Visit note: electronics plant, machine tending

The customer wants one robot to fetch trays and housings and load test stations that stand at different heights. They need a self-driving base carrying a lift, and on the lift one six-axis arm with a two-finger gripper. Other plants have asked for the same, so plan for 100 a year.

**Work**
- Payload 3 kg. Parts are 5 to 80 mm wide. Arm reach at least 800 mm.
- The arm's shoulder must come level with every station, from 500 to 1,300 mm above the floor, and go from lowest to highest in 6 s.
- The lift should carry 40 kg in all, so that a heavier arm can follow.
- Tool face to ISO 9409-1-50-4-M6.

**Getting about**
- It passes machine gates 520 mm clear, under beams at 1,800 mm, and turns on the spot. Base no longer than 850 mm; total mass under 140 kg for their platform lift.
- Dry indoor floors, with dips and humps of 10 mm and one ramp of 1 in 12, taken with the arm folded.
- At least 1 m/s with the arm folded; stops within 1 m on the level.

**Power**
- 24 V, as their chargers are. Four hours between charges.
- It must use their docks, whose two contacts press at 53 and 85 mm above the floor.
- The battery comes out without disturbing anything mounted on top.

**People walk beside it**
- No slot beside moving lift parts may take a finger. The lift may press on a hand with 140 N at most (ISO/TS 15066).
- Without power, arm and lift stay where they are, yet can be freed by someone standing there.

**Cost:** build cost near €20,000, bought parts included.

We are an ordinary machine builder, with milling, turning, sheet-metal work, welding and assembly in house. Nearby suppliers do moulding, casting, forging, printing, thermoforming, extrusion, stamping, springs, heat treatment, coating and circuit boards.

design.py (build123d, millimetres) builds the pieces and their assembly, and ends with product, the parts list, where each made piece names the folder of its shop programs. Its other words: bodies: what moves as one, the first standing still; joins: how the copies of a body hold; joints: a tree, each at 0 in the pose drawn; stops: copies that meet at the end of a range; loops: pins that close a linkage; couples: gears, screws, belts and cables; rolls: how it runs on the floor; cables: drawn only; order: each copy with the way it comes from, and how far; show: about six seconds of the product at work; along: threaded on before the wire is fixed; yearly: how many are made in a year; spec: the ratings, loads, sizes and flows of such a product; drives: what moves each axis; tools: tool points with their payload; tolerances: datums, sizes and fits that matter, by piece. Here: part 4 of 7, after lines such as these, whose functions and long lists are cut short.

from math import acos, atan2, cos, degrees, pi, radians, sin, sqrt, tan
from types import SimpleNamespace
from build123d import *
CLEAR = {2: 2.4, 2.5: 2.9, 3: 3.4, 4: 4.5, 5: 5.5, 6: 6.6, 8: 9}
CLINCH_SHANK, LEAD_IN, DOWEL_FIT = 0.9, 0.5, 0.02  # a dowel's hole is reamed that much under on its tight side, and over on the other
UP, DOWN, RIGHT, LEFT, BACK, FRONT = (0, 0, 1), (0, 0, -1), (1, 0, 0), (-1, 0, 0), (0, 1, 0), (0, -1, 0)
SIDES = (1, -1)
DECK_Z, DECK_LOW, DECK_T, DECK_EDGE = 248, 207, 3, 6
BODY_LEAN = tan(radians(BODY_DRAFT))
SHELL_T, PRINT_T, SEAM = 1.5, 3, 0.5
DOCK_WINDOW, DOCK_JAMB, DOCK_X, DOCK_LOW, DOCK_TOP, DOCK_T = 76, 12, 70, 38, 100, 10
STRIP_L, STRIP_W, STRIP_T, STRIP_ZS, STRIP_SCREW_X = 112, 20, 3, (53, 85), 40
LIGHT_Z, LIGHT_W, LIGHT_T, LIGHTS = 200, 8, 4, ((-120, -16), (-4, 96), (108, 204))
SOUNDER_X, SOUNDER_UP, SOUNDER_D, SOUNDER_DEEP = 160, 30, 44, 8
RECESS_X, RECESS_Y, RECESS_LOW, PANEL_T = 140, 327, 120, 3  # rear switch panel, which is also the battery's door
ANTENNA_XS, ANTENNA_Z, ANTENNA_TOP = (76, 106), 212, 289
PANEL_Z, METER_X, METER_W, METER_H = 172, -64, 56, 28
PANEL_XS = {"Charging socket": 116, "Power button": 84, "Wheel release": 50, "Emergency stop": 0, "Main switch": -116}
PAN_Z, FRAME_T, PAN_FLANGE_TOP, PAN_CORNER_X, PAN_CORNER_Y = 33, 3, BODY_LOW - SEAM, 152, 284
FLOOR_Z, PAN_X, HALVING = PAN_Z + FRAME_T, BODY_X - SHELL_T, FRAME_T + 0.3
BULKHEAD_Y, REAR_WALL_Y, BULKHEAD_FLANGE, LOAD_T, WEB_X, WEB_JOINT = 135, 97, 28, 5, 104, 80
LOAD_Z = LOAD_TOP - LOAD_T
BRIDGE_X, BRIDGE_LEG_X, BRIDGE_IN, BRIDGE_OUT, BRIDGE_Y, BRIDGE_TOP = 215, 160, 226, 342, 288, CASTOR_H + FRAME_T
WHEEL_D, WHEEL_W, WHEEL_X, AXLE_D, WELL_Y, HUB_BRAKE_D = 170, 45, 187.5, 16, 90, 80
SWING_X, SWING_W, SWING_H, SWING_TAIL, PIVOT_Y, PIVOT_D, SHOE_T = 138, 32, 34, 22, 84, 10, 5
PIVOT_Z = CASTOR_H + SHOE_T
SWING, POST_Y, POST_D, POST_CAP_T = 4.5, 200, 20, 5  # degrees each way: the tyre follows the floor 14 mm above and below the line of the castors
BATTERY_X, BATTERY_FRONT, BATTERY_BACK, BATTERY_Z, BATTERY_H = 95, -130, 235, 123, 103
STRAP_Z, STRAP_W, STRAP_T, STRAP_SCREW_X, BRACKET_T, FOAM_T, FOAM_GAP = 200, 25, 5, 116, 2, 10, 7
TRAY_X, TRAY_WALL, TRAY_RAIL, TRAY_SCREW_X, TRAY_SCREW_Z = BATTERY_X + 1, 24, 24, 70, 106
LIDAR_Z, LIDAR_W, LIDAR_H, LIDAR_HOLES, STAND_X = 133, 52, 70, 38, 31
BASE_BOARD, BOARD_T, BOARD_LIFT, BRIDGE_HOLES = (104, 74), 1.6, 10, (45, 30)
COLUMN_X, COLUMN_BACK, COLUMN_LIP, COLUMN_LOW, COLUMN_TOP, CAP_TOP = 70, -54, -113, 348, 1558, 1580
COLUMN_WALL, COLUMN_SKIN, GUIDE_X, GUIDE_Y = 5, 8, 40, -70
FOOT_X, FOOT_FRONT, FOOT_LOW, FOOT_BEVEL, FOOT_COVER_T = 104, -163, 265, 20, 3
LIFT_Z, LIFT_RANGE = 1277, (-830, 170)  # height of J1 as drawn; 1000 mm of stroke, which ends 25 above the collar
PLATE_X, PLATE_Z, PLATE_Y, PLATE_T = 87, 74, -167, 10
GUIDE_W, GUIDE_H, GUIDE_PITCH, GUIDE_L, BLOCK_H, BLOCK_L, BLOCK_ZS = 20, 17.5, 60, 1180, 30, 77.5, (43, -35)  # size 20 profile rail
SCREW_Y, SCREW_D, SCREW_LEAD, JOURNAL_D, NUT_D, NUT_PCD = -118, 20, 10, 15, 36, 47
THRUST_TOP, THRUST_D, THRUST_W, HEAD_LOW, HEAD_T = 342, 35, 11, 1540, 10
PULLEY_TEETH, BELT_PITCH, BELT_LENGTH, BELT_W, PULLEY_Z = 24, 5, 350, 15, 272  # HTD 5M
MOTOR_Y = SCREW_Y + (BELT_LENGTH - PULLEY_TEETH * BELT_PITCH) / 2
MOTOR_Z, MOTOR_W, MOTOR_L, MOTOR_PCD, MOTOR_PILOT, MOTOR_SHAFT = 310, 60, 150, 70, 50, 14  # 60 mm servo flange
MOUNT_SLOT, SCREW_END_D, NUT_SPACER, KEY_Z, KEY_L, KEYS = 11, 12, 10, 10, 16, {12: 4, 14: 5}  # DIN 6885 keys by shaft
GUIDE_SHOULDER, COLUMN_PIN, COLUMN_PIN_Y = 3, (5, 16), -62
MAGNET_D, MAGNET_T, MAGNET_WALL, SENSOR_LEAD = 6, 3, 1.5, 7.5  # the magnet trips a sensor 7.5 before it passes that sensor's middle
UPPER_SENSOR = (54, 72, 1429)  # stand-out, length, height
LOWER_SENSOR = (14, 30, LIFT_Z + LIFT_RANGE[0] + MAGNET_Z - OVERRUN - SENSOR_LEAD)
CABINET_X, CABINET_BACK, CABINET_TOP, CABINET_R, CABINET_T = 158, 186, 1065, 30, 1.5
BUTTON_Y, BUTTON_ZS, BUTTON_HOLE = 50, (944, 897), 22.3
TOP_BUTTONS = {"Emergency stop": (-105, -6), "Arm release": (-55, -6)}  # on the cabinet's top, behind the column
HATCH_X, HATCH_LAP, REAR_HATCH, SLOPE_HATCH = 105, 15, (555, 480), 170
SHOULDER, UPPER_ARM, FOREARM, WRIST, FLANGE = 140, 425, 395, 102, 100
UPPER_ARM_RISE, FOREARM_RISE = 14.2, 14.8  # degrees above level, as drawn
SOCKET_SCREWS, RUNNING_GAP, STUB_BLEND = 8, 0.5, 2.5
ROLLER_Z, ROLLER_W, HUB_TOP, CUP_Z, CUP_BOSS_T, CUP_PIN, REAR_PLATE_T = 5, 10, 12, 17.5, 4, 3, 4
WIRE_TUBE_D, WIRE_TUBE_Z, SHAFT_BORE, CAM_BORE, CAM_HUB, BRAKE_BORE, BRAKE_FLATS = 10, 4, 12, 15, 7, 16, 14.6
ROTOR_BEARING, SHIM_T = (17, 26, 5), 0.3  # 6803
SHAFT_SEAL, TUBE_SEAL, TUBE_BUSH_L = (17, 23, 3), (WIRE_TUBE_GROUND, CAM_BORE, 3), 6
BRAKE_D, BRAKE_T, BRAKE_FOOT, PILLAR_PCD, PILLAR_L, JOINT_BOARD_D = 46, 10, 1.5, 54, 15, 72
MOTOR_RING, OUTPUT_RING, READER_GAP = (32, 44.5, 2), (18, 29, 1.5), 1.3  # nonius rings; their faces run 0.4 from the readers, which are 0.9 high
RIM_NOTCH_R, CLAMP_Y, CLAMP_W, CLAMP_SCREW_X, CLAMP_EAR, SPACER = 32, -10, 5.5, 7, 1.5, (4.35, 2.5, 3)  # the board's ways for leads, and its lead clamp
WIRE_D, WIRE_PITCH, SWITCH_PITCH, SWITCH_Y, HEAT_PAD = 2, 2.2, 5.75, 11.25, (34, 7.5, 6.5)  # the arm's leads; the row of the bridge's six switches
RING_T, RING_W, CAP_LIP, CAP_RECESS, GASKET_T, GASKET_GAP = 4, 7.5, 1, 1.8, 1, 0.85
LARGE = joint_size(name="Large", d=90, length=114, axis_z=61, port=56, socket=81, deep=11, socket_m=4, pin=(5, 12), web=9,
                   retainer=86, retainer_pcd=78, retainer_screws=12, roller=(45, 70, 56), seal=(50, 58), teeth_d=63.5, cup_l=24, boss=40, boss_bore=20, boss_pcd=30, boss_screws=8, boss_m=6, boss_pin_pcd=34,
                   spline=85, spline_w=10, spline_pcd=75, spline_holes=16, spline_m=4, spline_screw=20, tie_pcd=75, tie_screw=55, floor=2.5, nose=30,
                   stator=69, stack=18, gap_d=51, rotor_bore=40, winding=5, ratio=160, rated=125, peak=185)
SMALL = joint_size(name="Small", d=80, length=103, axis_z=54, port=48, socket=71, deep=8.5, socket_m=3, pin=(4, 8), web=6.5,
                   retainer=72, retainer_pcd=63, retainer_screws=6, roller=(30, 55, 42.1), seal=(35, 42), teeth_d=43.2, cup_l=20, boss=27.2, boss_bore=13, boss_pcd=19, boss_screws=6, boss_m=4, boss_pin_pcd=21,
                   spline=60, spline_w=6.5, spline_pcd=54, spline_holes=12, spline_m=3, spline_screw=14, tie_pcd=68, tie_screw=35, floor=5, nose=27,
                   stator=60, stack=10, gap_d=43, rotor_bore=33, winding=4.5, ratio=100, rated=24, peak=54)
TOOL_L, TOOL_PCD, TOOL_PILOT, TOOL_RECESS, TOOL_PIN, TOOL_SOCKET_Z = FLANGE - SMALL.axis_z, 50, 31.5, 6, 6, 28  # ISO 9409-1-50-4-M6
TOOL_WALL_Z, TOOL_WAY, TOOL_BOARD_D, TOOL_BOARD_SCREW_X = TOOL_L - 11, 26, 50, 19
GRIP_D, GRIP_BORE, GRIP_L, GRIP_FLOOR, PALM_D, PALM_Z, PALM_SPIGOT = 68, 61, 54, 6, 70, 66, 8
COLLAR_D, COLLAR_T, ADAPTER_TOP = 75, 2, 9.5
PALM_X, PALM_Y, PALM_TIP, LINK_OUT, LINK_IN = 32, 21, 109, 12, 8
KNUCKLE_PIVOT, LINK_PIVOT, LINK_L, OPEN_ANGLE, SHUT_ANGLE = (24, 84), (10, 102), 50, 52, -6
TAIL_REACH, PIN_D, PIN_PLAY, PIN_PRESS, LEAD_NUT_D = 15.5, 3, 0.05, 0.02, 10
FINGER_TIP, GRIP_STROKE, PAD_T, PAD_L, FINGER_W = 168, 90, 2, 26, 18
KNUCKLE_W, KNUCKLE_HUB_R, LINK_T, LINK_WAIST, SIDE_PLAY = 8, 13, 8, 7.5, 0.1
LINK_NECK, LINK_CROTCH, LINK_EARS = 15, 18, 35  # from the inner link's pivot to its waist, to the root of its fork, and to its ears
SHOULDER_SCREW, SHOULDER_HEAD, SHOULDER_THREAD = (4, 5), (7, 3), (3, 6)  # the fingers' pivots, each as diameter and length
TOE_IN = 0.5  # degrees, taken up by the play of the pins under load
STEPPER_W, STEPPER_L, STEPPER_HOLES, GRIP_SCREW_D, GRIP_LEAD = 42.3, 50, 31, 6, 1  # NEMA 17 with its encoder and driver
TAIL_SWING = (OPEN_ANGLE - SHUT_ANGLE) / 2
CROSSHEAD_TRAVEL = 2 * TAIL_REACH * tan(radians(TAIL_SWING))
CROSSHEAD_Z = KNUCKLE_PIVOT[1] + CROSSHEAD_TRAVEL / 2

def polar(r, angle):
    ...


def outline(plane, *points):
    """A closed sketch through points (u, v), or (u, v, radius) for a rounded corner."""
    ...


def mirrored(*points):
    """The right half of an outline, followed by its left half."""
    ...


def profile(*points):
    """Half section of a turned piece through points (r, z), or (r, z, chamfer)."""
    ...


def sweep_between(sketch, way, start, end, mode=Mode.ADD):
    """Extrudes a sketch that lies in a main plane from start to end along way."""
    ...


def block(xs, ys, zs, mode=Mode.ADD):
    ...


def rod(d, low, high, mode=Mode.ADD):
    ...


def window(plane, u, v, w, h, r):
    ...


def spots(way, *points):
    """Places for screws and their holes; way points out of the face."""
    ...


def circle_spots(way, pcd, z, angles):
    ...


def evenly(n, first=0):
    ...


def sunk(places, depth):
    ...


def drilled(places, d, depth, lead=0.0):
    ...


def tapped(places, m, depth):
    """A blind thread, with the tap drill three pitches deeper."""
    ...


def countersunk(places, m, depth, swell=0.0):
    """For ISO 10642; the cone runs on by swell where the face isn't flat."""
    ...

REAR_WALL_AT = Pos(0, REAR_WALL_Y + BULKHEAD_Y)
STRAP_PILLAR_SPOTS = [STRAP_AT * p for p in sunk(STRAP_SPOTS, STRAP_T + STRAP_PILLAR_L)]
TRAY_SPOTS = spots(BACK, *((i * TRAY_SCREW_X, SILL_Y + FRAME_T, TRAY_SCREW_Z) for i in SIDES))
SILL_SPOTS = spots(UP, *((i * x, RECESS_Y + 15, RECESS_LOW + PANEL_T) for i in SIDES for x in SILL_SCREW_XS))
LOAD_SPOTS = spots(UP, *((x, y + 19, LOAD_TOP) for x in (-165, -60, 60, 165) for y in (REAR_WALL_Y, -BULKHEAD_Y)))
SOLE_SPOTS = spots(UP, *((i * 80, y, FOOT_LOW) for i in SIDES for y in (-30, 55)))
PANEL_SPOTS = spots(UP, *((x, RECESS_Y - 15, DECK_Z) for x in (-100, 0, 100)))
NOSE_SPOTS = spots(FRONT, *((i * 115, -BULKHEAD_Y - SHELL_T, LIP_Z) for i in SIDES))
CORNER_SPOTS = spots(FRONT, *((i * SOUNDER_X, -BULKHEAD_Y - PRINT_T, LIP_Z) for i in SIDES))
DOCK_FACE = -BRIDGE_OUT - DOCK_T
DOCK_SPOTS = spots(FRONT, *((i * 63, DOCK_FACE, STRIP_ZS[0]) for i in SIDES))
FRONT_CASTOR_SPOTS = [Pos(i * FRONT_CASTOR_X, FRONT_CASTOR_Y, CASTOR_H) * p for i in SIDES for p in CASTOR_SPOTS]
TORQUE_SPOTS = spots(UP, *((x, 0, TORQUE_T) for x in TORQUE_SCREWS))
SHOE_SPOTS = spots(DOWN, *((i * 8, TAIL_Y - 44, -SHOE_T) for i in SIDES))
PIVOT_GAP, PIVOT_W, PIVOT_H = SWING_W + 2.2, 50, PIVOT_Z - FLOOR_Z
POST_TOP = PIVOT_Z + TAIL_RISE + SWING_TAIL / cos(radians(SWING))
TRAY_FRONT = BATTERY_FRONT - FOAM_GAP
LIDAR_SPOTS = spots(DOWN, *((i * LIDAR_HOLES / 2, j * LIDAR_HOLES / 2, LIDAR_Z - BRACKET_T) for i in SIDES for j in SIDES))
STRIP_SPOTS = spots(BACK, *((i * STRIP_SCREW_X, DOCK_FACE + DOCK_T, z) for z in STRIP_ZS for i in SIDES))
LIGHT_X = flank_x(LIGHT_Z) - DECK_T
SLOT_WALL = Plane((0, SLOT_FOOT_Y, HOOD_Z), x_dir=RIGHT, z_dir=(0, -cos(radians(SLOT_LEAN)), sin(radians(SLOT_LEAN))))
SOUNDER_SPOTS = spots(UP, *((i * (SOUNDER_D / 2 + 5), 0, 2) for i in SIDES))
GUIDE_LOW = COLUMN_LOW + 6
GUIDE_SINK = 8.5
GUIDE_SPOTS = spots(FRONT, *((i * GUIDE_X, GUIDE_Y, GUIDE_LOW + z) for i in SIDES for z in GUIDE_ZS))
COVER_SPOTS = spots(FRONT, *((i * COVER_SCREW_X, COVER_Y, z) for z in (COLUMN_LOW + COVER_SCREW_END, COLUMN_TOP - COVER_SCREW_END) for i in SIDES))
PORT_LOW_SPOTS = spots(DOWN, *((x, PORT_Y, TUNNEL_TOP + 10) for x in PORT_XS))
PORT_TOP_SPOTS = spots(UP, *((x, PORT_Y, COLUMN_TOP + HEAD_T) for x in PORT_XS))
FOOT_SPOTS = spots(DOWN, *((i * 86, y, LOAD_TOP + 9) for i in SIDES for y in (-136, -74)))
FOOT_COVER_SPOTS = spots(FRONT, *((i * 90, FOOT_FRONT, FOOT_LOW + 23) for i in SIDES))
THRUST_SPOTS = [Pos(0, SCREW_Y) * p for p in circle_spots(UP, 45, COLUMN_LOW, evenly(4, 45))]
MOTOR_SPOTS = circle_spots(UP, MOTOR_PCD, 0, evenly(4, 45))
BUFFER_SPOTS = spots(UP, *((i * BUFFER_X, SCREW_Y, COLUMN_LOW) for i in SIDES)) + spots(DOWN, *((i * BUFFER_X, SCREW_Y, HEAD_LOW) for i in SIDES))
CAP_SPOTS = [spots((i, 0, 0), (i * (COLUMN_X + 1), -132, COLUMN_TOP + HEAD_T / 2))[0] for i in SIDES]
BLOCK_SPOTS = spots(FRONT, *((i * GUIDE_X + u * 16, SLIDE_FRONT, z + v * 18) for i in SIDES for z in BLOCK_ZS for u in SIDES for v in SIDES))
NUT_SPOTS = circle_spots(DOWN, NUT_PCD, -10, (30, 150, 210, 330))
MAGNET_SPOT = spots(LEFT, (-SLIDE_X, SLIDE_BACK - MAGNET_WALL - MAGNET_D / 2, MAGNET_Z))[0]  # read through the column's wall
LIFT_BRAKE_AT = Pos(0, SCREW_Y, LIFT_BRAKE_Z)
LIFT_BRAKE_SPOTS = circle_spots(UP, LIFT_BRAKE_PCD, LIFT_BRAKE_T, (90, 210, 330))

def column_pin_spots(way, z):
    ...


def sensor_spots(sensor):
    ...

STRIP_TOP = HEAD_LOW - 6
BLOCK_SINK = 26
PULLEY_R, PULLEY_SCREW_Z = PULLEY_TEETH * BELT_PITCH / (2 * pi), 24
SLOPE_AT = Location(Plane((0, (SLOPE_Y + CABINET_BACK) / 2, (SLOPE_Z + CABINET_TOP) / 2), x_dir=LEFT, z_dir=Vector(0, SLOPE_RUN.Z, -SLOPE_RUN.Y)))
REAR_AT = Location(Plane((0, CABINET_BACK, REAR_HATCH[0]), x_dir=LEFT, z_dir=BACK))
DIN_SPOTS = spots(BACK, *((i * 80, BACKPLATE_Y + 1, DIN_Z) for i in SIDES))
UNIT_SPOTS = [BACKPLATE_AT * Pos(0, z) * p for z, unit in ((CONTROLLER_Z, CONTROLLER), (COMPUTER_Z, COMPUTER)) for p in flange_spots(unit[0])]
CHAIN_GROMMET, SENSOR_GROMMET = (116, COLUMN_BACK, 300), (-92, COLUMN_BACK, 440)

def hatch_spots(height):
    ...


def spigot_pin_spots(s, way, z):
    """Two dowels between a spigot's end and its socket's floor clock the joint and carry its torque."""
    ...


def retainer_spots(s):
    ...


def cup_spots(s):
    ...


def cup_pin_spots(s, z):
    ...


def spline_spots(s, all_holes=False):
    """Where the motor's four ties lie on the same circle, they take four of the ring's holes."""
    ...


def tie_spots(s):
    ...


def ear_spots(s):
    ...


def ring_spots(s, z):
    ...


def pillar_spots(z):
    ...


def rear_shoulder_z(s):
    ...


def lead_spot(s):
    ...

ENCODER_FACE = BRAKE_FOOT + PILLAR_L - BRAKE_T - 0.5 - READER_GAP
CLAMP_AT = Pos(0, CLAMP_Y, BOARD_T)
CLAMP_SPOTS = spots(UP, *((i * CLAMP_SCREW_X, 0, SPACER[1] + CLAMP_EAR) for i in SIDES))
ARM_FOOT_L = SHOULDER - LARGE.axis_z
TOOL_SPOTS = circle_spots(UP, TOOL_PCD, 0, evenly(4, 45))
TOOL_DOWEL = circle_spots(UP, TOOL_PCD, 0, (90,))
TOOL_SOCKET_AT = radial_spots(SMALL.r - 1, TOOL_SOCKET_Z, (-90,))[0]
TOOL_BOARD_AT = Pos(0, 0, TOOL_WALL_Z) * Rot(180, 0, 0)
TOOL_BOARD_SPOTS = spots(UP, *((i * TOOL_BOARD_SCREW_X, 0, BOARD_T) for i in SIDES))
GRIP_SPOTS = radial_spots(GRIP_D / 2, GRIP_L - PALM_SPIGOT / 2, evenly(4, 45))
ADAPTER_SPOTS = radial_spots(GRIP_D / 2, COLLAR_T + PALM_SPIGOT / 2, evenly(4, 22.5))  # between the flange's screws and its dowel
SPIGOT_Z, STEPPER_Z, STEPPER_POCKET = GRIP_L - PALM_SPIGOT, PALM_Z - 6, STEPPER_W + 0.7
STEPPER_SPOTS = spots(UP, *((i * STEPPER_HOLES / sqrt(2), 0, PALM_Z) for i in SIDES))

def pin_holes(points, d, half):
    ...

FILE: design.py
def make_gripper_adapter():
    """ISO 9409-1-50-4-M6 below. The whole gripper comes off its spigot with four radial screws, which bares plug and flange screws."""
    bore, pilot, spigot = TOOL_WAY / 2, TOOL_PILOT / 2 - 0.02, GRIP_BORE / 2 - 0.02
    with BuildPart() as adapter:
        revolve(profile((bore, -4), (pilot, -4, LEAD_IN), (pilot, 0), (COLLAR_D / 2, 0, 0.3), (COLLAR_D / 2, COLLAR_T, 0.3), (spigot, COLLAR_T), (spigot, ADAPTER_TOP, LEAD_IN), (bore, ADAPTER_TOP, 1)), Axis.Z)
        with BuildSketch(Plane.XY.offset(GRIP_FLOOR)):  # scallops for the screws' heads
            with PolarLocations(TOOL_PCD / 2 + 4, 4, 45):
                SlotCenterToCenter(8, 12)
        extrude(amount=ADAPTER_TOP, mode=Mode.SUBTRACT)
        drilled(sunk(TOOL_SPOTS, -GRIP_FLOOR), CLEAR[6], GRIP_FLOOR)
        drilled(sunk(TOOL_DOWEL, -ADAPTER_TOP), TOOL_PIN - PIN_PRESS, ADAPTER_TOP)
        tapped(sunk(ADAPTER_SPOTS, (GRIP_D - GRIP_BORE) / 2), 3, 5.5)
    return adapter.part


def make_gripper_body():
    with BuildPart() as body:
        revolve(profile((GRIP_BORE / 2, COLLAR_T, LEAD_IN), (GRIP_D / 2, COLLAR_T, 0.3), (GRIP_D / 2, GRIP_L, 0.3), (GRIP_BORE / 2, GRIP_L, LEAD_IN)), Axis.Z)
        countersunk(GRIP_SPOTS + ADAPTER_SPOTS, 3, 4, 0.2)
    return body.part


def make_palm():
    with BuildPart() as palm:
        revolve(profile((0, SPIGOT_Z), (GRIP_BORE / 2 - 0.02, SPIGOT_Z, LEAD_IN), (GRIP_BORE / 2 - 0.02, GRIP_L), (PALM_D / 2, GRIP_L), (PALM_D / 2, PALM_Z), (0, PALM_Z)), Axis.Z)
        cheek = outline(Plane.XZ, *mirrored((PALM_X - 4.2, PALM_Z - 1), (PALM_X - 4.2, PALM_Z), (PALM_X - 7.6, PALM_Z, 3.2), (PALM_X - 7.6, PALM_Z + 7, 3.2), (PALM_X, KNUCKLE_PIVOT[1] - 4, 6), (PALM_X, KNUCKLE_PIVOT[1] + 6, 6), (LINK_PIVOT[0] + 5, PALM_TIP, 8)))
        for way in (BACK, FRONT):
            sweep_between(cheek, way, LINK_OUT + SIDE_PLAY, PALM_Y)
        pin_holes([(i * x, z) for i in SIDES for x, z in (KNUCKLE_PIVOT, LINK_PIVOT)], PIN_D - PIN_PRESS, PALM_Y)
        sweep_between(Rot(0, 0, 45) * window(Plane.XY, 0, 0, STEPPER_POCKET, STEPPER_POCKET, 6.3), UP, SPIGOT_Z, STEPPER_Z, Mode.SUBTRACT)  # the motor's nose sits in the palm
        rod(8, STEPPER_Z, PALM_Z, Mode.SUBTRACT)
        rod(22, STEPPER_Z, STEPPER_Z + 2.5, Mode.SUBTRACT)
        drilled(STEPPER_SPOTS, CLEAR[3], PALM_Z - STEPPER_Z)
        tapped(sunk(GRIP_SPOTS, (GRIP_D - GRIP_BORE) / 2), 3, 5.5)
    return palm.part


def make_knuckle():
    """Origin on the pivot; the slim arm runs along z, and the slotted tail toward -x."""
    tail = TAIL_REACH + 2.5
    with BuildPart() as knuckle:
        with BuildSketch(Plane.XZ) as side:
            with Locations((0, LINK_L / 2)):
                SlotCenterToCenter(LINK_L, 10, rotation=90)
            with Locations(Rot(0, 0, 180 + OPEN_ANGLE - TAIL_SWING) * Pos(tail / 2, 0)):
                SlotCenterToCenter(tail, 8)
            fillet([v for v in side.vertices() if -6 < v.X < 0], 3.2)
            with Locations(Rot(0, 0, 180 + OPEN_ANGLE - TAIL_SWING) * Pos(TAIL_REACH + 1.1, 0)):
                SlotCenterToCenter(2.8, PIN_D + PIN_PLAY, mode=Mode.SUBTRACT)
        extrude(amount=LINK_OUT, both=True)
        block((-30, 10), (-LINK_IN, LINK_IN), (-20, 7), Mode.SUBTRACT)  # for the crosshead
        with BuildSketch(Plane.XZ, mode=Mode.PRIVATE) as arm:
            Rectangle(12, 2 * LINK_L, align=(Align.CENTER, Align.MIN))
            Circle(KNUCKLE_HUB_R, mode=Mode.SUBTRACT)
        for way in (BACK, FRONT):
            sweep_between(arm.sketch, way, KNUCKLE_W / 2, LINK_OUT, Mode.SUBTRACT)
        pin_holes([(0, 0)], PIN_D + PIN_PLAY, LINK_OUT)
        pin_holes([(0, LINK_L)], PIN_D - PIN_PRESS, LINK_OUT)
    return knuckle.part


EAR_IN, EAR_OUT = FINGER_W / 2 + SIDE_PLAY, FINGER_W / 2 + SHOULDER_SCREW[1] - SIDE_PLAY

def make_inner_link():
    """A wishbone. Origin on the pivot; it runs along z, and its ears take the finger between them."""
    r, end = LINK_T / 2, LINK_L + LINK_T
    with BuildPart() as link:
        with BuildSketch(Plane.XZ):
            with Locations((0, LINK_L / 2)):
                SlotCenterToCenter(LINK_L, LINK_T, rotation=90)
        extrude(amount=EAR_OUT, both=True)
        sweep_between(outline(Plane.YZ, *mirrored((LINK_OUT, -LINK_T), (LINK_OUT, r, 2), (LINK_WAIST, LINK_NECK, 10), (EAR_OUT, LINK_EARS + 2, 10), (EAR_OUT, end))), RIGHT, -r, r, Mode.INTERSECT)
        sweep_between(outline(Plane.YZ, *mirrored((3.5, LINK_CROTCH, 3.2), (EAR_IN, LINK_EARS, 6), (EAR_IN, end))), RIGHT, -r, r, Mode.SUBTRACT)
        pin_holes([(0, 0)], PIN_D + PIN_PLAY, EAR_OUT)
        pin_holes([(0, LINK_L)], SHOULDER_SCREW[0] + PIN_PLAY, EAR_OUT)
    return link.part


def make_shoulder_screw():
    """Its shoulder bears on z = 0."""
    (d, length), (head, high), (m, deep) = SHOULDER_SCREW, SHOULDER_HEAD, SHOULDER_THREAD
    with BuildPart() as screw:
        revolve(profile((0, -deep), (m / 2, -deep, 0.3), (m / 2, 0), (d / 2, 0), (d / 2, length), (head / 2, length), (head / 2, length + high, LEAD_IN), (0, length + high)), Axis.Z)
        with BuildSketch(Plane.XY.offset(length + high)):
            RegularPolygon(1, 6, major_radius=False)
        extrude(amount=-2, mode=Mode.SUBTRACT)
    return screw.part


def link_end(pivot):
    across, along = polar(LINK_L, 90 - OPEN_ANGLE)
    return pivot[0] + across, pivot[1] + along


FINGER_FACE, TOE, FINGER_SLOT = GRIP_STROKE / 2 + PAD_T, tan(radians(TOE_IN)), 7


def make_finger():
    """Drawn open, on the gripper's +x side. Its heel is forked for the knuckle."""
    (ox, oz), (ix, iz), half = link_end(KNUCKLE_PIVOT), link_end(LINK_PIVOT), KNUCKLE_W / 2 + SIDE_PLAY
    with BuildPart() as finger:
        sweep_between(outline(Plane.XZ, (ox + 4.5, oz - 12, 4), (ox + 4.5, oz + 2, 6), (FINGER_FACE + 7, iz + 9, 12), (FINGER_FACE + 4, FINGER_TIP, 2), (FINGER_FACE, FINGER_TIP),
                              (FINGER_FACE + TOE * (FINGER_TIP - iz - 6), iz + 6, 3), (GRIP_STROKE / 2 + 0.4, iz + 3, 3), (GRIP_STROKE / 2 + 0.4, iz - 1.5, 4)), BACK, -FINGER_W / 2, FINGER_W / 2)
        block((0, 2 * ox), (-half, half), (0, oz + FINGER_SLOT), Mode.SUBTRACT)
        pin_holes([(ox, oz)], PIN_D + PIN_PLAY, FINGER_W / 2)
        pin_holes([(ix, iz)], SHOULDER_THREAD[0], FINGER_W / 2)
    return finger.part


def make_finger_pad():
    with BuildPart() as pad:
        extrude(window(Plane.XY, 0, 0, PAD_L, FINGER_W, 1), amount=PAD_T, dir=UP)
    return pad.part


CROSSHEAD_PIN_X, CROSSHEAD_Y = KNUCKLE_PIVOT[0] - TAIL_REACH, LINK_IN - SIDE_PLAY


def make_crosshead():
    with BuildPart() as head:
        sweep_between(window(Plane.XZ, 0, 0, 2 * CROSSHEAD_PIN_X + 7, 8, 2), BACK, -CROSSHEAD_Y, CROSSHEAD_Y)
        pin_holes([(i * CROSSHEAD_PIN_X, 0) for i in SIDES], PIN_D - PIN_PRESS, CROSSHEAD_Y)
        Hole(LEAD_NUT_D / 2)
    return head.part


def make_lead_nut():
    """Its flange pulls the crosshead toward the motor, which shuts the fingers. The thread isn't drawn"""
    bore, r = GRIP_SCREW_D / 2 + 0.05, LEAD_NUT_D / 2 + 0.015
    with BuildPart() as nut:
        revolve(profile((bore, -4), (r, -4, 0.3), (r, 4), (6.5, 4), (6.5, 5.5), (bore, 5.5)), Axis.Z)
    return nut.part


def make_stepper_case():
    """The mounting face is z = 0; turned so that two of its threads lie on x."""
    with BuildPart() as case:
        with BuildSketch():
            RectangleRounded(STEPPER_W, STEPPER_W, 6, rotation=45)
        extrude(amount=-STEPPER_L)
        rod(21.97, 0, 2)
        drilled(circle_spots(UP, STEPPER_HOLES * sqrt(2), 0, evenly(4)), 3, 4.5)
        rod(GRIP_SCREW_D + 0.2, -4, 2, Mode.SUBTRACT)
        rod(14.4, -22.1, -3.9, Mode.SUBTRACT)
    return case.part


def make_stepper_screw():
    top = CROSSHEAD_Z + 6.5 - STEPPER_Z
    with BuildPart() as screw:
        revolve(profile((0, -22), (7, -22), (7, -4), (GRIP_SCREW_D / 2, -4), (GRIP_SCREW_D / 2, top, LEAD_IN), (0, top)), Axis.Z)
    return screw.part


# ======================================================================== layout: where each copy sits, what moves with it, and the order of work
PLACES, BODIES, JOINS, ORDER, JOINTS, COUPLES, DRIVES, CABLES = {}, {"frame": []}, [], [], [], [], [], []
HERE = Location()


def put(piece, place=HERE, body="frame"):
    """Places one copy of a piece, and returns the copy's name."""
    PLACES.setdefault(piece, []).append(place)
    name = f"{piece}-{len(PLACES[piece])}"
    BODIES.setdefault(body, []).append(name)
    return name


def way_of(place, way=UP):
    return [round(v, 6) for v in (place * Pos(way)).position - place.position]


def fit(steps, names, way, travel):
    """A step of the order: these copies come in from that way."""
    steps.append({"put": [names] if isinstance(names, str) else names, "from": way_of(way) if isinstance(way, Location) else list(way), "travel": travel})
    return names


def fit_all(steps, piece, places, travel, body="frame"):
    """Copies of one piece, each along its own z; those that stand parallel go in together."""
    names, rows = [put(piece, p, body) for p in places], {}
    for name, place in zip(names, places):
        rows.setdefault(tuple(way_of(place)), []).append(name)
    for way, row in rows.items():
        fit(steps, row, way, travel)
    return names


def drive_in(steps, size, places, body="frame"):
    """Screws of one size. All but those of the covers and hatches take medium threadlocker."""
    return fit_all(steps, f"Screw {size}", places, float(size.split("x")[1]) + 2, body)


def dowel_in(steps, dowel, places, into, body="frame", proud=None):
    """Presses dowels (d, length) into a piece; they stand half their length out of it."""
    low = dowel[1] - (proud or dowel[1] / 2)
    JOINS.extend([pin, into, "press"] for pin in fit_all(steps, f"Dowel {dowel[0]}x{dowel[1]}", sunk(places, low), low + 2, body))


def clinch(steps, sheet, m, *rows):
    """Presses nuts into a sheet. A row is the places of the screws, and how far behind them the sheet's far face lies."""
    places = [p * Rot(180, 0, 0) for screws, behind in rows for p in sunk(screws, behind)]
    JOINS.extend([nut, sheet, "crimp"] for nut in fit_all(steps, f"Clinch nut M{m}", places, 6))  # the sheet flows into an undercut of the shank, which isn't drawn


def group(name):
    """A sub-assembly that is built aside."""
    ORDER.append({"group": name, "steps": []})
    return ORDER[-1]["steps"]


def hinge(name, on, moves, place, **more):
    JOINTS.append({"name": name, "type": "hinge", "on": on, "moves": moves, "at": list(place.position), "axis": way_of(place), **more})


def bearing(steps, kind, place, outer_body, inner_body, way, travel):
    return fit(steps, [put(f"{kind} outer ring", place, outer_body), put(f"{kind} inner ring", place, inner_body)], way, travel)


def axes(origin, x, z):
    return Location(Plane(origin, x_dir=x, z_dir=z))


# ---- swing arms
STOPS, WHEELS, PIVOTS = [], [], {}
for i, side in zip(SIDES, ("right", "left")):
    steps, arm = group(f"{side} swing arm"), f"{side} swing arm"
    pivot = PIVOTS[i] = Pos(i * SWING_X, PIVOT_Y, PIVOT_Z)
    swing = fit(steps, put("Swing arm", pivot, arm), UP, 1)
    for j in SIDES:
        JOINS.append([fit(steps, put("Pivot bush", pivot * spots((j, 0, 0), (j * SWING_W / 2, 0, 0))[0], arm), (j, 0, 0), 14), swing, "press"])
    fork = fit(steps, put("Pivot block", Pos(i * SWING_X, PIVOT_Y, FLOOR_Z)), DOWN, 40)
    JOINS.append([fit(steps, put("Pivot pin", pivot * spots(RIGHT, (-PIVOT_W / 2, 0, 0))[0]), RIGHT, PIVOT_W + 2), fork, "press"])
    fit(steps, put("Castor shoe", pivot if i > 0 else pivot * Pos(0, 0, -SHOE_T) * Rot(0, 180, 0), arm), DOWN, 10)
    drive_in(steps, "ISO7380 M6x16", [pivot * p for p in SHOE_SPOTS], arm)
    inner = axes((i * (SWING_X - SWING_W / 2), 0, WHEEL_D / 2), BACK, (-i, 0, 0))
    fit(steps, put("Torque plate", inner, arm), inner, 10)
    drive_in(steps, "ISO10642 M6x16", [inner * p for p in TORQUE_SPOTS], arm)
    seat = Pos(i * SWING_X, POST_Y)
    post = fit(steps, put("Stop post", seat * Pos(0, 0, FLOOR_Z)), DOWN, 50)
    cap = fit(steps, put("Stop cap", seat * Pos(0, 0, POST_TOP)), UP, 10)
    drive_in(steps, "ISO7380 M6x16", [seat * Pos(0, 0, POST_TOP + POST_CAP_T)])
    STOPS += [{"joint": f"{side} suspension", "at": -SWING, "between": [swing, post]}, {"joint": f"{side} suspension", "at": SWING, "between": [swing, cap]}]
    hinge(f"{side} suspension", "frame", arm, pivot * Rot(0, 90, 0), range=[-SWING, SWING], holds_by="load")  # the floor under wheel and castor sets it

# ---- the frame's sheets with their nuts
steps = group("front bridge")
WELDED = {"front bridge": fit(steps, put("Castor bridge"), UP, 1)}
clinch(steps, WELDED["front bridge"], 6, (FRONT_CASTOR_SPOTS, 2 + FRAME_T))
clinch(steps, WELDED["front bridge"], 4, (DOCK_SPOTS, DOCK_T + FRAME_T))
for end, at in (("front", HERE), ("rear", REAR_WALL_AT)):
    steps = group(f"{end} bulkhead")
    wall = WELDED[f"{end} bulkhead"] = fit(steps, put("Bulkhead", at), UP, 1)
    clinch(steps, wall, 6, ([at * p for p in LOAD_SPOTS[1::2]], LOAD_T + FRAME_T))
    if end == "front":
        clinch(steps, wall, 4, (NOSE_SPOTS, SHELL_T + FRAME_T), (CORNER_SPOTS, PRINT_T + FRAME_T))
    else:
        clinch(steps, wall, 6, (STRAP_PILLAR_SPOTS, FRAME_T))

steps = group("rear sill")
sill = fit(steps, put("Rear sill"), UP, 1)
clinch(steps, sill, 4, (SILL_SPOTS, PANEL_T + FRAME_T))

steps = group("battery tray")
tray = fit(steps, put("Battery tray"), UP, 1)
clinch(steps, tray, 4, (TRAY_SPOTS, FRAME_T + BRACKET_T))
JOINS.append([fit(steps, put("Battery foam", axes((0, TRAY_FRONT, BATTERY_Z + TRAY_WALL / 2 + 1), RIGHT, BACK)), BACK, 10), tray, "glue"])

steps = group("load plate")
clinch(steps, fit(steps, put("Load plate"), UP, 1), 8, (SOLE_SPOTS, FOOT_LOW - LOAD_Z))

steps = group("lidar")
fit(steps, put("Lidar stand", Pos(0, -BRIDGE_Y)), UP, 1)
fit(steps, put("Lidar", Pos(0, -BRIDGE_Y, LIDAR_Z)), UP, 10)
drive_in(steps, "ISO4762 M3x6", [Pos(0, -BRIDGE_Y) * p for p in LIDAR_SPOTS])

steps = group("dock")
fit(steps, put("Dock block"), UP, 1)
fit(steps, [put("Contact strip", axes((0, DOCK_FACE + STRIP_T - 1, z), RIGHT, FRONT)) for z in STRIP_ZS], FRONT, 10)
drive_in(steps, "ISO7380 M3x8", sunk(STRIP_SPOTS, 3))

for i, side in zip(SIDES, ("Right", "Left")):
    steps, seat = group(f"{side} corner"), SLOT_WALL.location * Pos(i * SOUNDER_X, SOUNDER_UP)
    fit(steps, put(f"{side} corner shell"), UP, 1)
    fit(steps, put("Sounder", seat), seat, 14)
    fit(steps, [put("Tapping screw", seat * p) for p in SOUNDER_SPOTS], seat, 10)

steps = group("body shell")
shell = fit(steps, put("Body shell"), UP, 1)
for i in SIDES:
    at = axes((i * LIGHT_X, 0, LIGHT_Z), BACK, (i, 0, BODY_LEAN)) * Pos(0, 0, -LIGHT_T)
    bar = fit(steps, put("Light bar" if i > 0 else "Left light bar", at), (-i, 0, 0), 10)
    JOINS += [[bar, shell, "glue"], [fit(steps, put("LED strip", at), (-i, 0, 0), 10), bar, "glue"]]


def panel_device(steps, piece, place, sheet):
    fit(steps, put(piece, place), place, 40)
    fit(steps, put("Panel nut", place * Pos(0, 0, -sheet - 4)), way_of(place, DOWN), 36)


steps = group("switch panel")
panel = fit(steps, put("Switch panel"), UP, 1)
clinch(steps, panel, 3, (PANEL_SPOTS, DECK_T + LOAD_T + PANEL_T))
for piece, x in PANEL_XS.items():
    panel_device(steps, piece, axes((x, RECESS_Y, PANEL_Z), LEFT, BACK), PANEL_T)
JOINS.append([fit(steps, put("Meter", axes((METER_X, RECESS_Y, PANEL_Z), LEFT, BACK)), BACK, 30), panel, "snap"])
for x in ANTENNA_XS:
    at = axes((x, RECESS_Y, ANTENNA_Z), LEFT, BACK)
    fit(steps, put("Antenna", at), BACK, 12)
    fit(steps, put("Antenna nut", at * Pos(0, 0, -PANEL_T - 2)), FRONT, 10)

# ---- column
LIFT = Pos(0, 0, LIFT_Z)
steps = group("column foot")
dowel_in(steps, COLUMN_PIN, column_pin_spots(UP, COLUMN_LOW), fit(steps, put("Column foot"), UP, 1))
for k in (2, 1):
    bearing(steps, "Thrust bearing", Pos(0, SCREW_Y, THRUST_TOP - k * THRUST_W), "frame", "lift screw", UP, 40)
fit(steps, put("Thrust ring", Pos(0, SCREW_Y, THRUST_TOP)), UP, 10)
drive_in(steps, "ISO10642 M4x12", THRUST_SPOTS)
fit_all(steps, "Lower buffer", BUFFER_SPOTS[:2], 20)

steps = group("top plate")
plate = fit(steps, put("Top plate"), UP, 1)
dowel_in(steps, COLUMN_PIN, column_pin_spots(DOWN, COLUMN_TOP), plate)
JOINS.append([bearing(steps, "Floating bearing", Pos(0, SCREW_Y, HEAD_LOW + 4), "frame", "lift screw", DOWN, 20)[0], plate, "press"])
fit_all(steps, "Upper buffer", BUFFER_SPOTS[2:], 20)

steps = group("slide")
slide = fit(steps, put("Slide", LIFT, "carriage"), UP, 1)
JOINS.append([fit(steps, put("Sensor magnet", LIFT * MAGNET_SPOT * Pos(0, 0, -MAGNET_T), "carriage"), LEFT, 6), slide, "glue"])
nut_at = Pos(0, SCREW_Y, LIFT_Z - PLATE_Z)
fit(steps, [put("Ball screw", Pos(0, SCREW_Y, THRUST_TOP), "lift screw"), put("Ball nut", nut_at, "carriage")], DOWN, 440)
drive_in(steps, "ISO4762 M5x16", [nut_at * p for p in NUT_SPOTS], "carriage")

steps = group("column")
column = fit(steps, put("Column"), UP, 1)
for i in SIDES:
    at = Pos(i * GUIDE_X, GUIDE_Y)
    fit(steps, [put("Guide rail", at * Pos(0, 0, GUIDE_LOW)), *(put("Guide block", at * Pos(0, 0, LIFT_Z + z), "carriage") for z in BLOCK_ZS)], FRONT, 60)
rail_screws = {}
for p in sunk(GUIDE_SPOTS, GUIDE_SINK - GUIDE_H):
    rail_screws.setdefault("covered" if abs(p.position.Z - LIFT_Z) < 90 else "leading" if p.position.X > 0 else "following", []).append(p)
drive_in(steps, "ISO4762 M5x16", rail_screws["leading"])  # with the rail pressed against its shoulder
drive_in(steps, "ISO4762 M5x16", rail_screws["covered"])
steps[-1]["aside"] = {f"Guide block-{k}": [0, 0, -240] for k in range(1, 5)}
for place in (Pos(COLUMN_X, COLUMN_LIP, COLUMN_LOW + 1), Pos(-COLUMN_X, COLUMN_LIP, STRIP_TOP) * Rot(0, 180, 0)):
    JOINS.append([fit(steps, put("Slot strip", place), FRONT, 20), column, "glue"])
fit(steps, "@slide", FRONT, 60)
drive_in(steps, "ISO4762 M5x20", [LIFT * p for p in sunk(BLOCK_SPOTS, BLOCK_SINK)], "carriage")
drive_in(steps, "ISO4762 M5x16", rail_screws["following"])  # the slide is run along it, and sets it parallel
fit(steps, "@column foot", DOWN, 90)
drive_in(steps, "ISO4762 M6x45", PORT_LOW_SPOTS)
fit(steps, put("Nut spacer", Pos(0, SCREW_Y, THRUST_TOP - 2 * THRUST_W - NUT_SPACER), "lift screw"), DOWN, 60)  # brings the nut out of the bore, where a spanner reaches it
fit(steps, put("Lock nut", Pos(0, SCREW_Y, THRUST_TOP - 2 * THRUST_W - NUT_SPACER), "lift screw"), DOWN, 60)


def key_on(steps, name, d, at, body):
    """A pulley on its key."""
    fit(steps, put(f"{name} key", at, body), way_of(at, BACK), 6)
    fit(steps, put(f"{name} pulley", at, body), DOWN, 40)
    drive_in(steps, "ISO4026 M5x6", [at * spots(BACK, (0, d / 2 + 0.4 * KEYS[d] + 6, PULLEY_SCREW_Z))[0]], body)


key_on(steps, "Screw", SCREW_END_D, Pos(0, SCREW_Y, PULLEY_Z), "lift screw")
fit(steps, "@top plate", UP, 40)
drive_in(steps, "ISO7380 M6x25", PORT_TOP_SPOTS)
fit(steps, [put("Lift brake", LIFT_BRAKE_AT), put("Lift brake disc", LIFT_BRAKE_AT, "lift screw")], UP, 20)
drive_in(steps, "ISO4762 M3x25", [LIFT_BRAKE_AT * p for p in LIFT_BRAKE_SPOTS])
fit(steps, put("Front cover"), FRONT, 30)
drive_in(steps, "ISO7380 M4x8", COVER_SPOTS)
fit(steps, put("Column cap"), UP, 50)
drive_in(steps, "ISO7380 M3x8", CAP_SPOTS)
for piece, sensor in (("Upper limit sensor", UPPER_SENSOR), ("Lower limit sensor", LOWER_SENSOR)):
    fit(steps, put(piece), LEFT, 10)
    drive_in(steps, "ISO4762 M3x12", sunk(sensor_spots(sensor), sensor[0] - 8))
fit(steps, put("Sole plate"), DOWN, 10)
drive_in(steps, "ISO4762 M8x25", FOOT_SPOTS)
fit(steps, put("Foot cover"), FRONT, 10)
drive_in(steps, "ISO7380 M4x8", FOOT_COVER_SPOTS)

steps, motor_at = group("lift motor"), Pos(0, MOTOR_Y, MOTOR_Z)
fit(steps, put("Motor mount"), UP, 1)
servo = fit(steps, [put("Lift motor case", motor_at), put("Lift motor rotor", motor_at * Rot(0, 0, 180), "lift motor")], UP, 40)
drive_in(steps, "ISO4762 M5x16", [motor_at * p for p in sunk(MOTOR_SPOTS, -7)])
key_on(steps, "Motor", MOTOR_SHAFT, Pos(0, MOTOR_Y, PULLEY_Z) * Rot(0, 0, 180), "lift motor")

JOINTS.append({"name": "lift", "type": "slide", "on": "frame", "moves": "carriage", "at": [0, SCREW_Y, LIFT_Z], "axis": UP, "range": LIFT_RANGE})
hinge("lift screw", "frame", "lift screw", Pos(0, SCREW_Y, THRUST_TOP))
hinge("lift motor", "frame", "lift motor", motor_at)
COUPLES += [{"follows": "lift screw", "drive": "lift", "ratio": -360 / SCREW_LEAD, "between": ["Ball screw-1", "Ball nut-1"], "unit": True},
            {"follows": "lift motor", "drive": "lift screw", "between": ["Motor pulley-1", "Screw pulley-1"], "belt": "Belt-1"}]
DRIVES.append({"joint": "lift", "by": servo, "rated": 700, "peak": 2100, "speed": 250, "brake": True})

# ---- cabinet
HATCHES = (("Rear hatch", REAR_AT, REAR_HATCH[1]), ("Slope hatch", SLOPE_AT, SLOPE_HATCH))
steps = group("back plate")
back_plate = fit(steps, put("Back plate"), UP, 1)
clinch(steps, back_plate, 4, (DIN_SPOTS, 1 + BRACKET_T), (UNIT_SPOTS, 2 + BRACKET_T))

steps = group("cabinet back")
cabinet_back = fit(steps, put("Cabinet back"), UP, 1)
clinch(steps, cabinet_back, 3, *(([at * p for p in hatch_spots(height)], 2 * CABINET_T) for _, at, height in HATCHES))

steps = group("cabinet")
wrap = fit(steps, put("Cabinet wrap"), UP, 1)
fit(steps, "@back plate", BACK, 260)
cabinet_floor = fit(steps, put("Cabinet floor"), DOWN, 20)
fit(steps, "@cabinet back", (0, 0.7071, 0.7071), 60)
JOINS += [[sheet, wrap, "weld"] for sheet in (back_plate, cabinet_floor, cabinet_back)]  # the plate by spots; the outer seams are ground flush
for piece, z in zip(("Stop button", "Start button"), BUTTON_ZS):
    panel_device(steps, piece, axes((CABINET_X, BUTTON_Y, z), BACK, RIGHT), CABINET_T)
for piece, place in TOP_BUTTONS.items():
    panel_device(steps, piece, Pos(*place, CABINET_TOP), CABINET_T)
for place in spots(BACK, CHAIN_GROMMET, SENSOR_GROMMET):
    JOINS.append([fit(steps, put("Grommet", place), FRONT, 10), wrap, "snap"])


# ---- the six joints
CAPS = {}


def build_joint(name, s, at, out_x, case, out, on_parent, span, axis):
    """One joint module, its motor first. case and out are the bodies of its housing and its output; out_x clocks the output flange."""
    steps, rotor, size = group(f"{name} motor"), f"{name} rotor", s.name
    turned, back, front = axes(at.position, out_x, way_of(at)), way_of(at), way_of(at, DOWN)
    level = lambda z: at * Pos(0, 0, z)
    plate = fit(steps, put(f"{size} front plate", at, case), UP, 1)
    first = bearing(steps, "Rotor bearing", level(s.bearing_z), case, rotor, back, 50)
    shaft = fit(steps, put(f"{size} rotor shaft", at, rotor), back, 60)
    shaft_seal = fit(steps, put("Shaft seal", level(s.seal_z), case), front, 20)
    cam = fit(steps, put(f"{size} wave generator", at, rotor), front, 20)  # pressed on while the shaft's rear end stands on the anvil
    tube_seal = fit(steps, put("Tube seal", level(s.cam_z - TUBE_SEAL[2]), rotor), front, 10)
    guide = fit(steps, put("Tube bush", level(s.brake_z), rotor), back, 20)
    motor = fit(steps, [put(f"{size} stator", level(s.stack_z), case), put(f"{size} windings", level(s.stack_z), case), put(f"{size} rotor", level(s.stack_z), rotor)], back, 60)
    fit(steps, put("Bearing shim", level(rear_shoulder_z(s)), rotor), back, 40)  # chosen to leave the rotor 0.05 of end play
    second = bearing(steps, "Rotor bearing", level(rear_shoulder_z(s) + SHIM_T), case, rotor, back, 40)
    rear = fit(steps, put(f"{size} rear plate", at, case), back, 40)
    bush = fit(steps, put("Motor lead grommet", at * lead_spot(s), case), back, 20)
    drive_in(steps, "ISO4762 M2.5x10", [at * p for p in ear_spots(s)], case)
    fit(steps, [put("Brake", level(s.brake_z), case), put("Brake disc", level(s.brake_z), rotor)], back, 20)
    fit(steps, [put("Joint pillar", at * p, case) for p in pillar_spots(s.brake_z + BRAKE_FOOT)], back, 20)
    fit(steps, [put(f"{size} cap pillar", at * p, case) for p in ring_spots(s, s.brake_z)], back, 20)
    fast_hub = fit(steps, put("Motor ring hub", level(s.encoder_z), rotor), back, 30)  # both hubs take a low-strength threadlocker
    ring = fit(steps, put("Motor encoder ring", level(s.encoder_z + ENCODER_FACE - MOTOR_RING[2]), rotor), back, 30)

    steps, clamp_at = group(f"{name} board"), level(s.board_z) * CLAMP_AT
    board = fit(steps, put("Joint board", level(s.board_z), case), UP, 1)
    JOINS.extend([spacer, board, "solder"] for spacer in fit_all(steps, "Clamp spacer", [clamp_at * p for p in sunk(CLAMP_SPOTS, SPACER[1] + CLAMP_EAR)], 6, case))
    JOINS.append([fit(steps, put("Clamp pad", clamp_at, case), back, 6), board, "glue"])

    steps = group(f"{name} flange")
    flange = fit(steps, put(f"{size} output flange", turned, out), UP, 1)
    JOINS.append([fit(steps, put("Wire bush", level(WIRE_TUBE_Z), out), front, 30), flange, "press"])
    dowel_in(steps, (CUP_PIN, 16), [turned * p for p in cup_pin_spots(s, HUB_TOP)], flange, out, CUP_Z + CUP_BOSS_T - HUB_TOP - 0.3)
    dowel_in(steps, s.pin, [turned * p for p in spigot_pin_spots(s, DOWN, -s.deep)], flange, out)

    steps = group(name)
    fit(steps, put(f"{size} housing", at, case), UP, 1)
    roller = bearing(steps, f"{size} output bearing", level(ROLLER_Z), case, out, front, 20)
    retainer = fit(steps, put(f"{size} retainer", at, case), front, 10)
    drive_in(steps, "ISO10642 M3x10", [at * p for p in retainer_spots(s)], case)  # crosswise, in steps, to 1.4 N m
    seal = fit(steps, put(f"{size} lip seal", level(RUNNING_GAP), case), front, 10)
    fit(steps, f"@{name} flange", front, 30)
    fit(steps, put(f"{size} ring shim", level(ROLLER_Z + ROLLER_W), out), back, s.length)  # chosen so that the disc nips the inner ring by 0.02 as it seats on the hub
    fit(steps, put(f"{size} clamp disc", turned, out), back, s.length)
    cup = fit(steps, put(f"{size} flexspline", turned, out), back, s.length)
    drive_in(steps, f"ISO4762 M{s.boss_m}x20", [turned * p for p in cup_spots(s)], out)
    fit(steps, put(f"{size} circular spline", at, case), back, s.length)
    drive_in(steps, f"ISO4762 M{s.spline_m}x{s.spline_screw}", [at * p for p in spline_spots(s)], case)
    tube = fit(steps, put(f"{size} wire tube", turned, out), back, s.length)  # the rotor's bush keeps it in line while its glue sets
    fit(steps, f"@{name} motor", back, s.length)  # with heat paste on its skirt
    drive_in(steps, f"ISO4762 M{s.spline_m}x{s.tie_screw}", [at * p for p in tie_spots(s)], case)
    slow_hub = fit(steps, put("Output ring hub", level(s.encoder_z), out), back, 30)
    absolute = fit(steps, put("Output encoder ring", level(s.encoder_z + ENCODER_FACE - OUTPUT_RING[2]), out), back, 30)
    fit(steps, f"@{name} board", back, 40)
    drive_in(steps, "ISO4762 M3x6", [at * p for p in pillar_spots(s.board_z + BOARD_T)], case)
    if s is LARGE:  # the cap carries the heat pad, and squeezes it by 15% onto the six switches
        steps = group(f"{name} cap")
        cap = fit(steps, put("Large cap", level(s.end + GASKET_GAP), case), UP, 1)
        JOINS.append([fit(steps, put("Heat pad", level(s.end + GASKET_GAP + CAP_RECESS - HEAT_PAD[2]) * Pos(0, SWITCH_Y), case), front, 15), cap, "glue"])
    CAPS[name] = s, at, case
    JOINS.extend([[seal, retainer, "press"], [roller[1], flange, "press"], [cam, shaft, "press"], [first[1], shaft, "press"], [second[1], shaft, "press"], [shaft_seal, plate, "press"], [tube_seal, cam, "press"],
                  [guide, shaft, "press"], [motor[0], plate, "glue"], [motor[2], shaft, "glue"], [ring, fast_hub, "glue"], [tube, flange, "glue"], [absolute, slow_hub, "glue"], [bush, rear, "snap"]])
    about = axes(at.position, way_of(at, RIGHT), axis)
    hinge(name, *((case, out) if on_parent else (out, case)), about, range=span)
    hinge(rotor, case, rotor, about)
    COUPLES.append({"follows": rotor, "drive": name, "ratio": -s.ratio if on_parent else s.ratio, "between": [cam, cup], "unit": True})
    DRIVES.append({"joint": name, "by": [motor[0], motor[2]], "rated": s.rated, "peak": s.peak, "speed": 180, "brake": True})  # less with the arm stretched out: see "Against tipping"


UPPER_WAY = Vector(0, -cos(radians(UPPER_ARM_RISE)), sin(radians(UPPER_ARM_RISE)))
FORE_WAY = Vector(0, cos(radians(FOREARM_RISE)), sin(radians(FOREARM_RISE)))
SHOULDER_POINT = Vector(0, PLATE_Y - SHOULDER, LIFT_Z)
ELBOW_POINT = SHOULDER_POINT + UPPER_WAY * UPPER_ARM
WRIST_POINT = ELBOW_POINT + FORE_WAY * FOREARM
FOLD = 180 - UPPER_ARM_RISE - FOREARM_RISE
J1_AT = axes((0, PLATE_Y - ARM_FOOT_L, LIFT_Z), LEFT, FRONT)

J2_AT = axes(SHOULDER_POINT + (-LARGE.port, 0, 0), UPPER_WAY, LEFT)
J3_AT = axes(ELBOW_POINT + (-LARGE.port, 0, 0), -UPPER_WAY, LEFT)
J4_AT = axes(WRIST_POINT + (-SMALL.axis_z, 0, 0), -FORE_WAY, RIGHT)
J5_AT = axes(WRIST_POINT + (-WRIST, 0, SMALL.axis_z), RIGHT, DOWN)
J6_AT = axes(WRIST_POINT + (-WRIST, -SMALL.axis_z, WRIST), DOWN, BACK)
ELBOW_AT = axes(J3_AT.position, FORE_WAY, RIGHT)
TOOL_AT = axes(J6_AT.position, UP, FRONT)
GRIP_AT = axes(J6_AT.position + (0, -TOOL_L, 0), RIGHT, FRONT)
# J1 to J3: the board's 14 A give 14 x 0.08 x 160 x 0.7 = 125 N m, under the motor's 15.5 A and the reducer's 140 N m; its 21 A give 185 N m.
# Stretched out with 3 kg, J1 or J2 holds 108 N m, which takes 12 A to raise; the brake holds 0.8 x 160 = 128 N m, and the gear's friction adds to it.
build_joint("J1", LARGE, J1_AT, UP, "shoulder", "carriage", False, [-175, 175], FRONT)
build_joint("J2", LARGE, J2_AT, FRONT, "upper arm", "shoulder", False, [UPPER_ARM_RISE - 175, UPPER_ARM_RISE + 175], RIGHT)
build_joint("J3", LARGE, J3_AT, FORE_WAY, "upper arm", "forearm", True, [FOLD - 160, FOLD + 160], RIGHT)
build_joint("J4", SMALL, J4_AT, UP, "forearm", "wrist 1", True, [FOREARM_RISE - 265, FOREARM_RISE + 85], RIGHT)
build_joint("J5", SMALL, J5_AT, BACK, "wrist 1", "wrist 2", True, [-265, 85], UP)
build_joint("J6", SMALL, J6_AT, UP, "wrist 2", "tool", True, [-175, 175], FRONT)

# ---- gripper
LOOPS, GRIP_Y = [], way_of(GRIP_AT, BACK)
across = lambda x, z, length: GRIP_AT * axes((x, -length / 2, z), RIGHT, BACK)
steps = group("fingers")
head = fit(steps, put("Crosshead", GRIP_AT * Pos(0, 0, CROSSHEAD_Z), "crosshead"), UP, 1)
JOINS.append([fit(steps, put("Lead nut", GRIP_AT * Pos(0, 0, CROSSHEAD_Z), "crosshead"), GRIP_AT, 12), head, "press"])
for i, side in zip(SIDES, ("right", "left")):
    hand = GRIP_AT * Rot(0, 0, 90 - 90 * i)
    (kx, kz), (lx, lz), (ox, oz), (ix, iz) = KNUCKLE_PIVOT, LINK_PIVOT, link_end(KNUCKLE_PIVOT), link_end(LINK_PIVOT)
    knuckle = fit(steps, put("Knuckle", hand * Pos(kx, 0, kz) * Rot(0, OPEN_ANGLE, 0), f"{side} knuckle"), way_of(hand, RIGHT), 30)
    JOINS.append([fit(steps, put("Link pin", across(i * CROSSHEAD_PIN_X, CROSSHEAD_Z, 2 * LINK_OUT), "crosshead"), GRIP_Y, 26), head, "press"])
    finger = fit(steps, put("Finger", hand, f"{side} finger"), way_of(hand), 30)
    JOINS.append([fit(steps, put("Finger pad", hand * Pos(FINGER_FACE, 0, FINGER_TIP) * Rot(0, -TOE_IN, 0) * axes((0, 0, -PAD_L / 2), UP, LEFT), f"{side} finger"), way_of(hand, LEFT), 10), finger, "glue"])
    JOINS.append([fit(steps, put("Link pin", across(i * ox, oz, 2 * LINK_OUT), f"{side} knuckle"), GRIP_Y, 26), knuckle, "press"])
    fit(steps, put("Inner link", hand * Pos(lx, 0, lz) * Rot(0, OPEN_ANGLE, 0), f"{side} link"), way_of(hand), 45)
    fit_all(steps, "Shoulder screw", [hand * spots((0, j, 0), (ix, j * FINGER_W / 2, iz))[0] for j in SIDES], 14, f"{side} finger")
    about = lambda x, z: hand * axes((x, 0, z), RIGHT, BACK)
    hinge(f"{side} knuckle", "tool", f"{side} knuckle", about(kx, kz))
    hinge(f"{side} finger", f"{side} knuckle", f"{side} finger", about(ox, oz))
    hinge(f"{side} link", "tool", f"{side} link", about(lx, lz))
    LOOPS += [{"between": [f"{side} link", f"{side} finger"], "at": list(about(ix, iz).position), "axis": GRIP_Y},
              {"between": [f"{side} knuckle", "crosshead"], "type": "slot", "at": list(about(CROSSHEAD_PIN_X, CROSSHEAD_Z).position), "axis": GRIP_Y,
               "along": way_of(hand, (-cos(radians(TAIL_SWING)), 0, sin(radians(TAIL_SWING))))}]

steps, stepper_at = group("hand"), GRIP_AT * Pos(0, 0, STEPPER_Z)
palm = fit(steps, put("Palm", GRIP_AT, "tool"), UP, 1)
stepper = fit(steps, [put("Gripper motor", stepper_at, "tool"), put("Gripper lead screw", stepper_at, "gripper screw")], way_of(GRIP_AT, DOWN), 60)
drive_in(steps, "ISO4762 M3x10", [GRIP_AT * p for p in STEPPER_SPOTS], "tool")
fit(steps, "@fingers", GRIP_AT, 50)
for name in fit(steps, [put("Palm pin", across(i * x, z, 40), "tool") for i in SIDES for x, z in (KNUCKLE_PIVOT, LINK_PIVOT)], GRIP_Y, 44):
    JOINS.append([name, palm, "press"])
fit(steps, put("Gripper body", GRIP_AT, "tool"), way_of(GRIP_AT, DOWN), 60)
drive_in(steps, "ISO10642 M3x8", [GRIP_AT * p for p in GRIP_SPOTS], "tool")

steps = group("tool flange")
fit(steps, put("Tool flange", TOOL_AT, "tool"), UP, 1)
fit(steps, put("Tool socket", TOOL_AT * TOOL_SOCKET_AT, "tool"), TOOL_AT * TOOL_SOCKET_AT, 14)
fit(steps, put("Tool board", TOOL_AT * TOOL_BOARD_AT, "tool"), TOOL_AT * TOOL_BOARD_AT, 50)
drive_in(steps, "ISO4762 M3x6", [TOOL_AT * TOOL_BOARD_AT * p for p in TOOL_BOARD_SPOTS], "tool")
JOINTS.append({"name": "grip", "type": "slide", "on": "tool", "moves": "crosshead", "at": list((GRIP_AT * Pos(0, 0, CROSSHEAD_Z)).position), "axis": way_of(GRIP_AT, DOWN), "range": [0, CROSSHEAD_TRAVEL]})
hinge("gripper screw", "tool", "gripper screw", stepper_at)
COUPLES.append({"follows": "gripper screw", "drive": "grip", "ratio": 360 / GRIP_LEAD, "between": [stepper[1], "Lead nut-1"], "unit": True})
DRIVES.append({"joint": "grip", "by": stepper, "rated": 400, "peak": 470, "speed": 20, "brake": False})  # 63 to 105 N a finger; the screw locks itself

# ---- final assembly: base
steps = ORDER
pan = put("Floor pan")
steps.append({"put": [pan]})
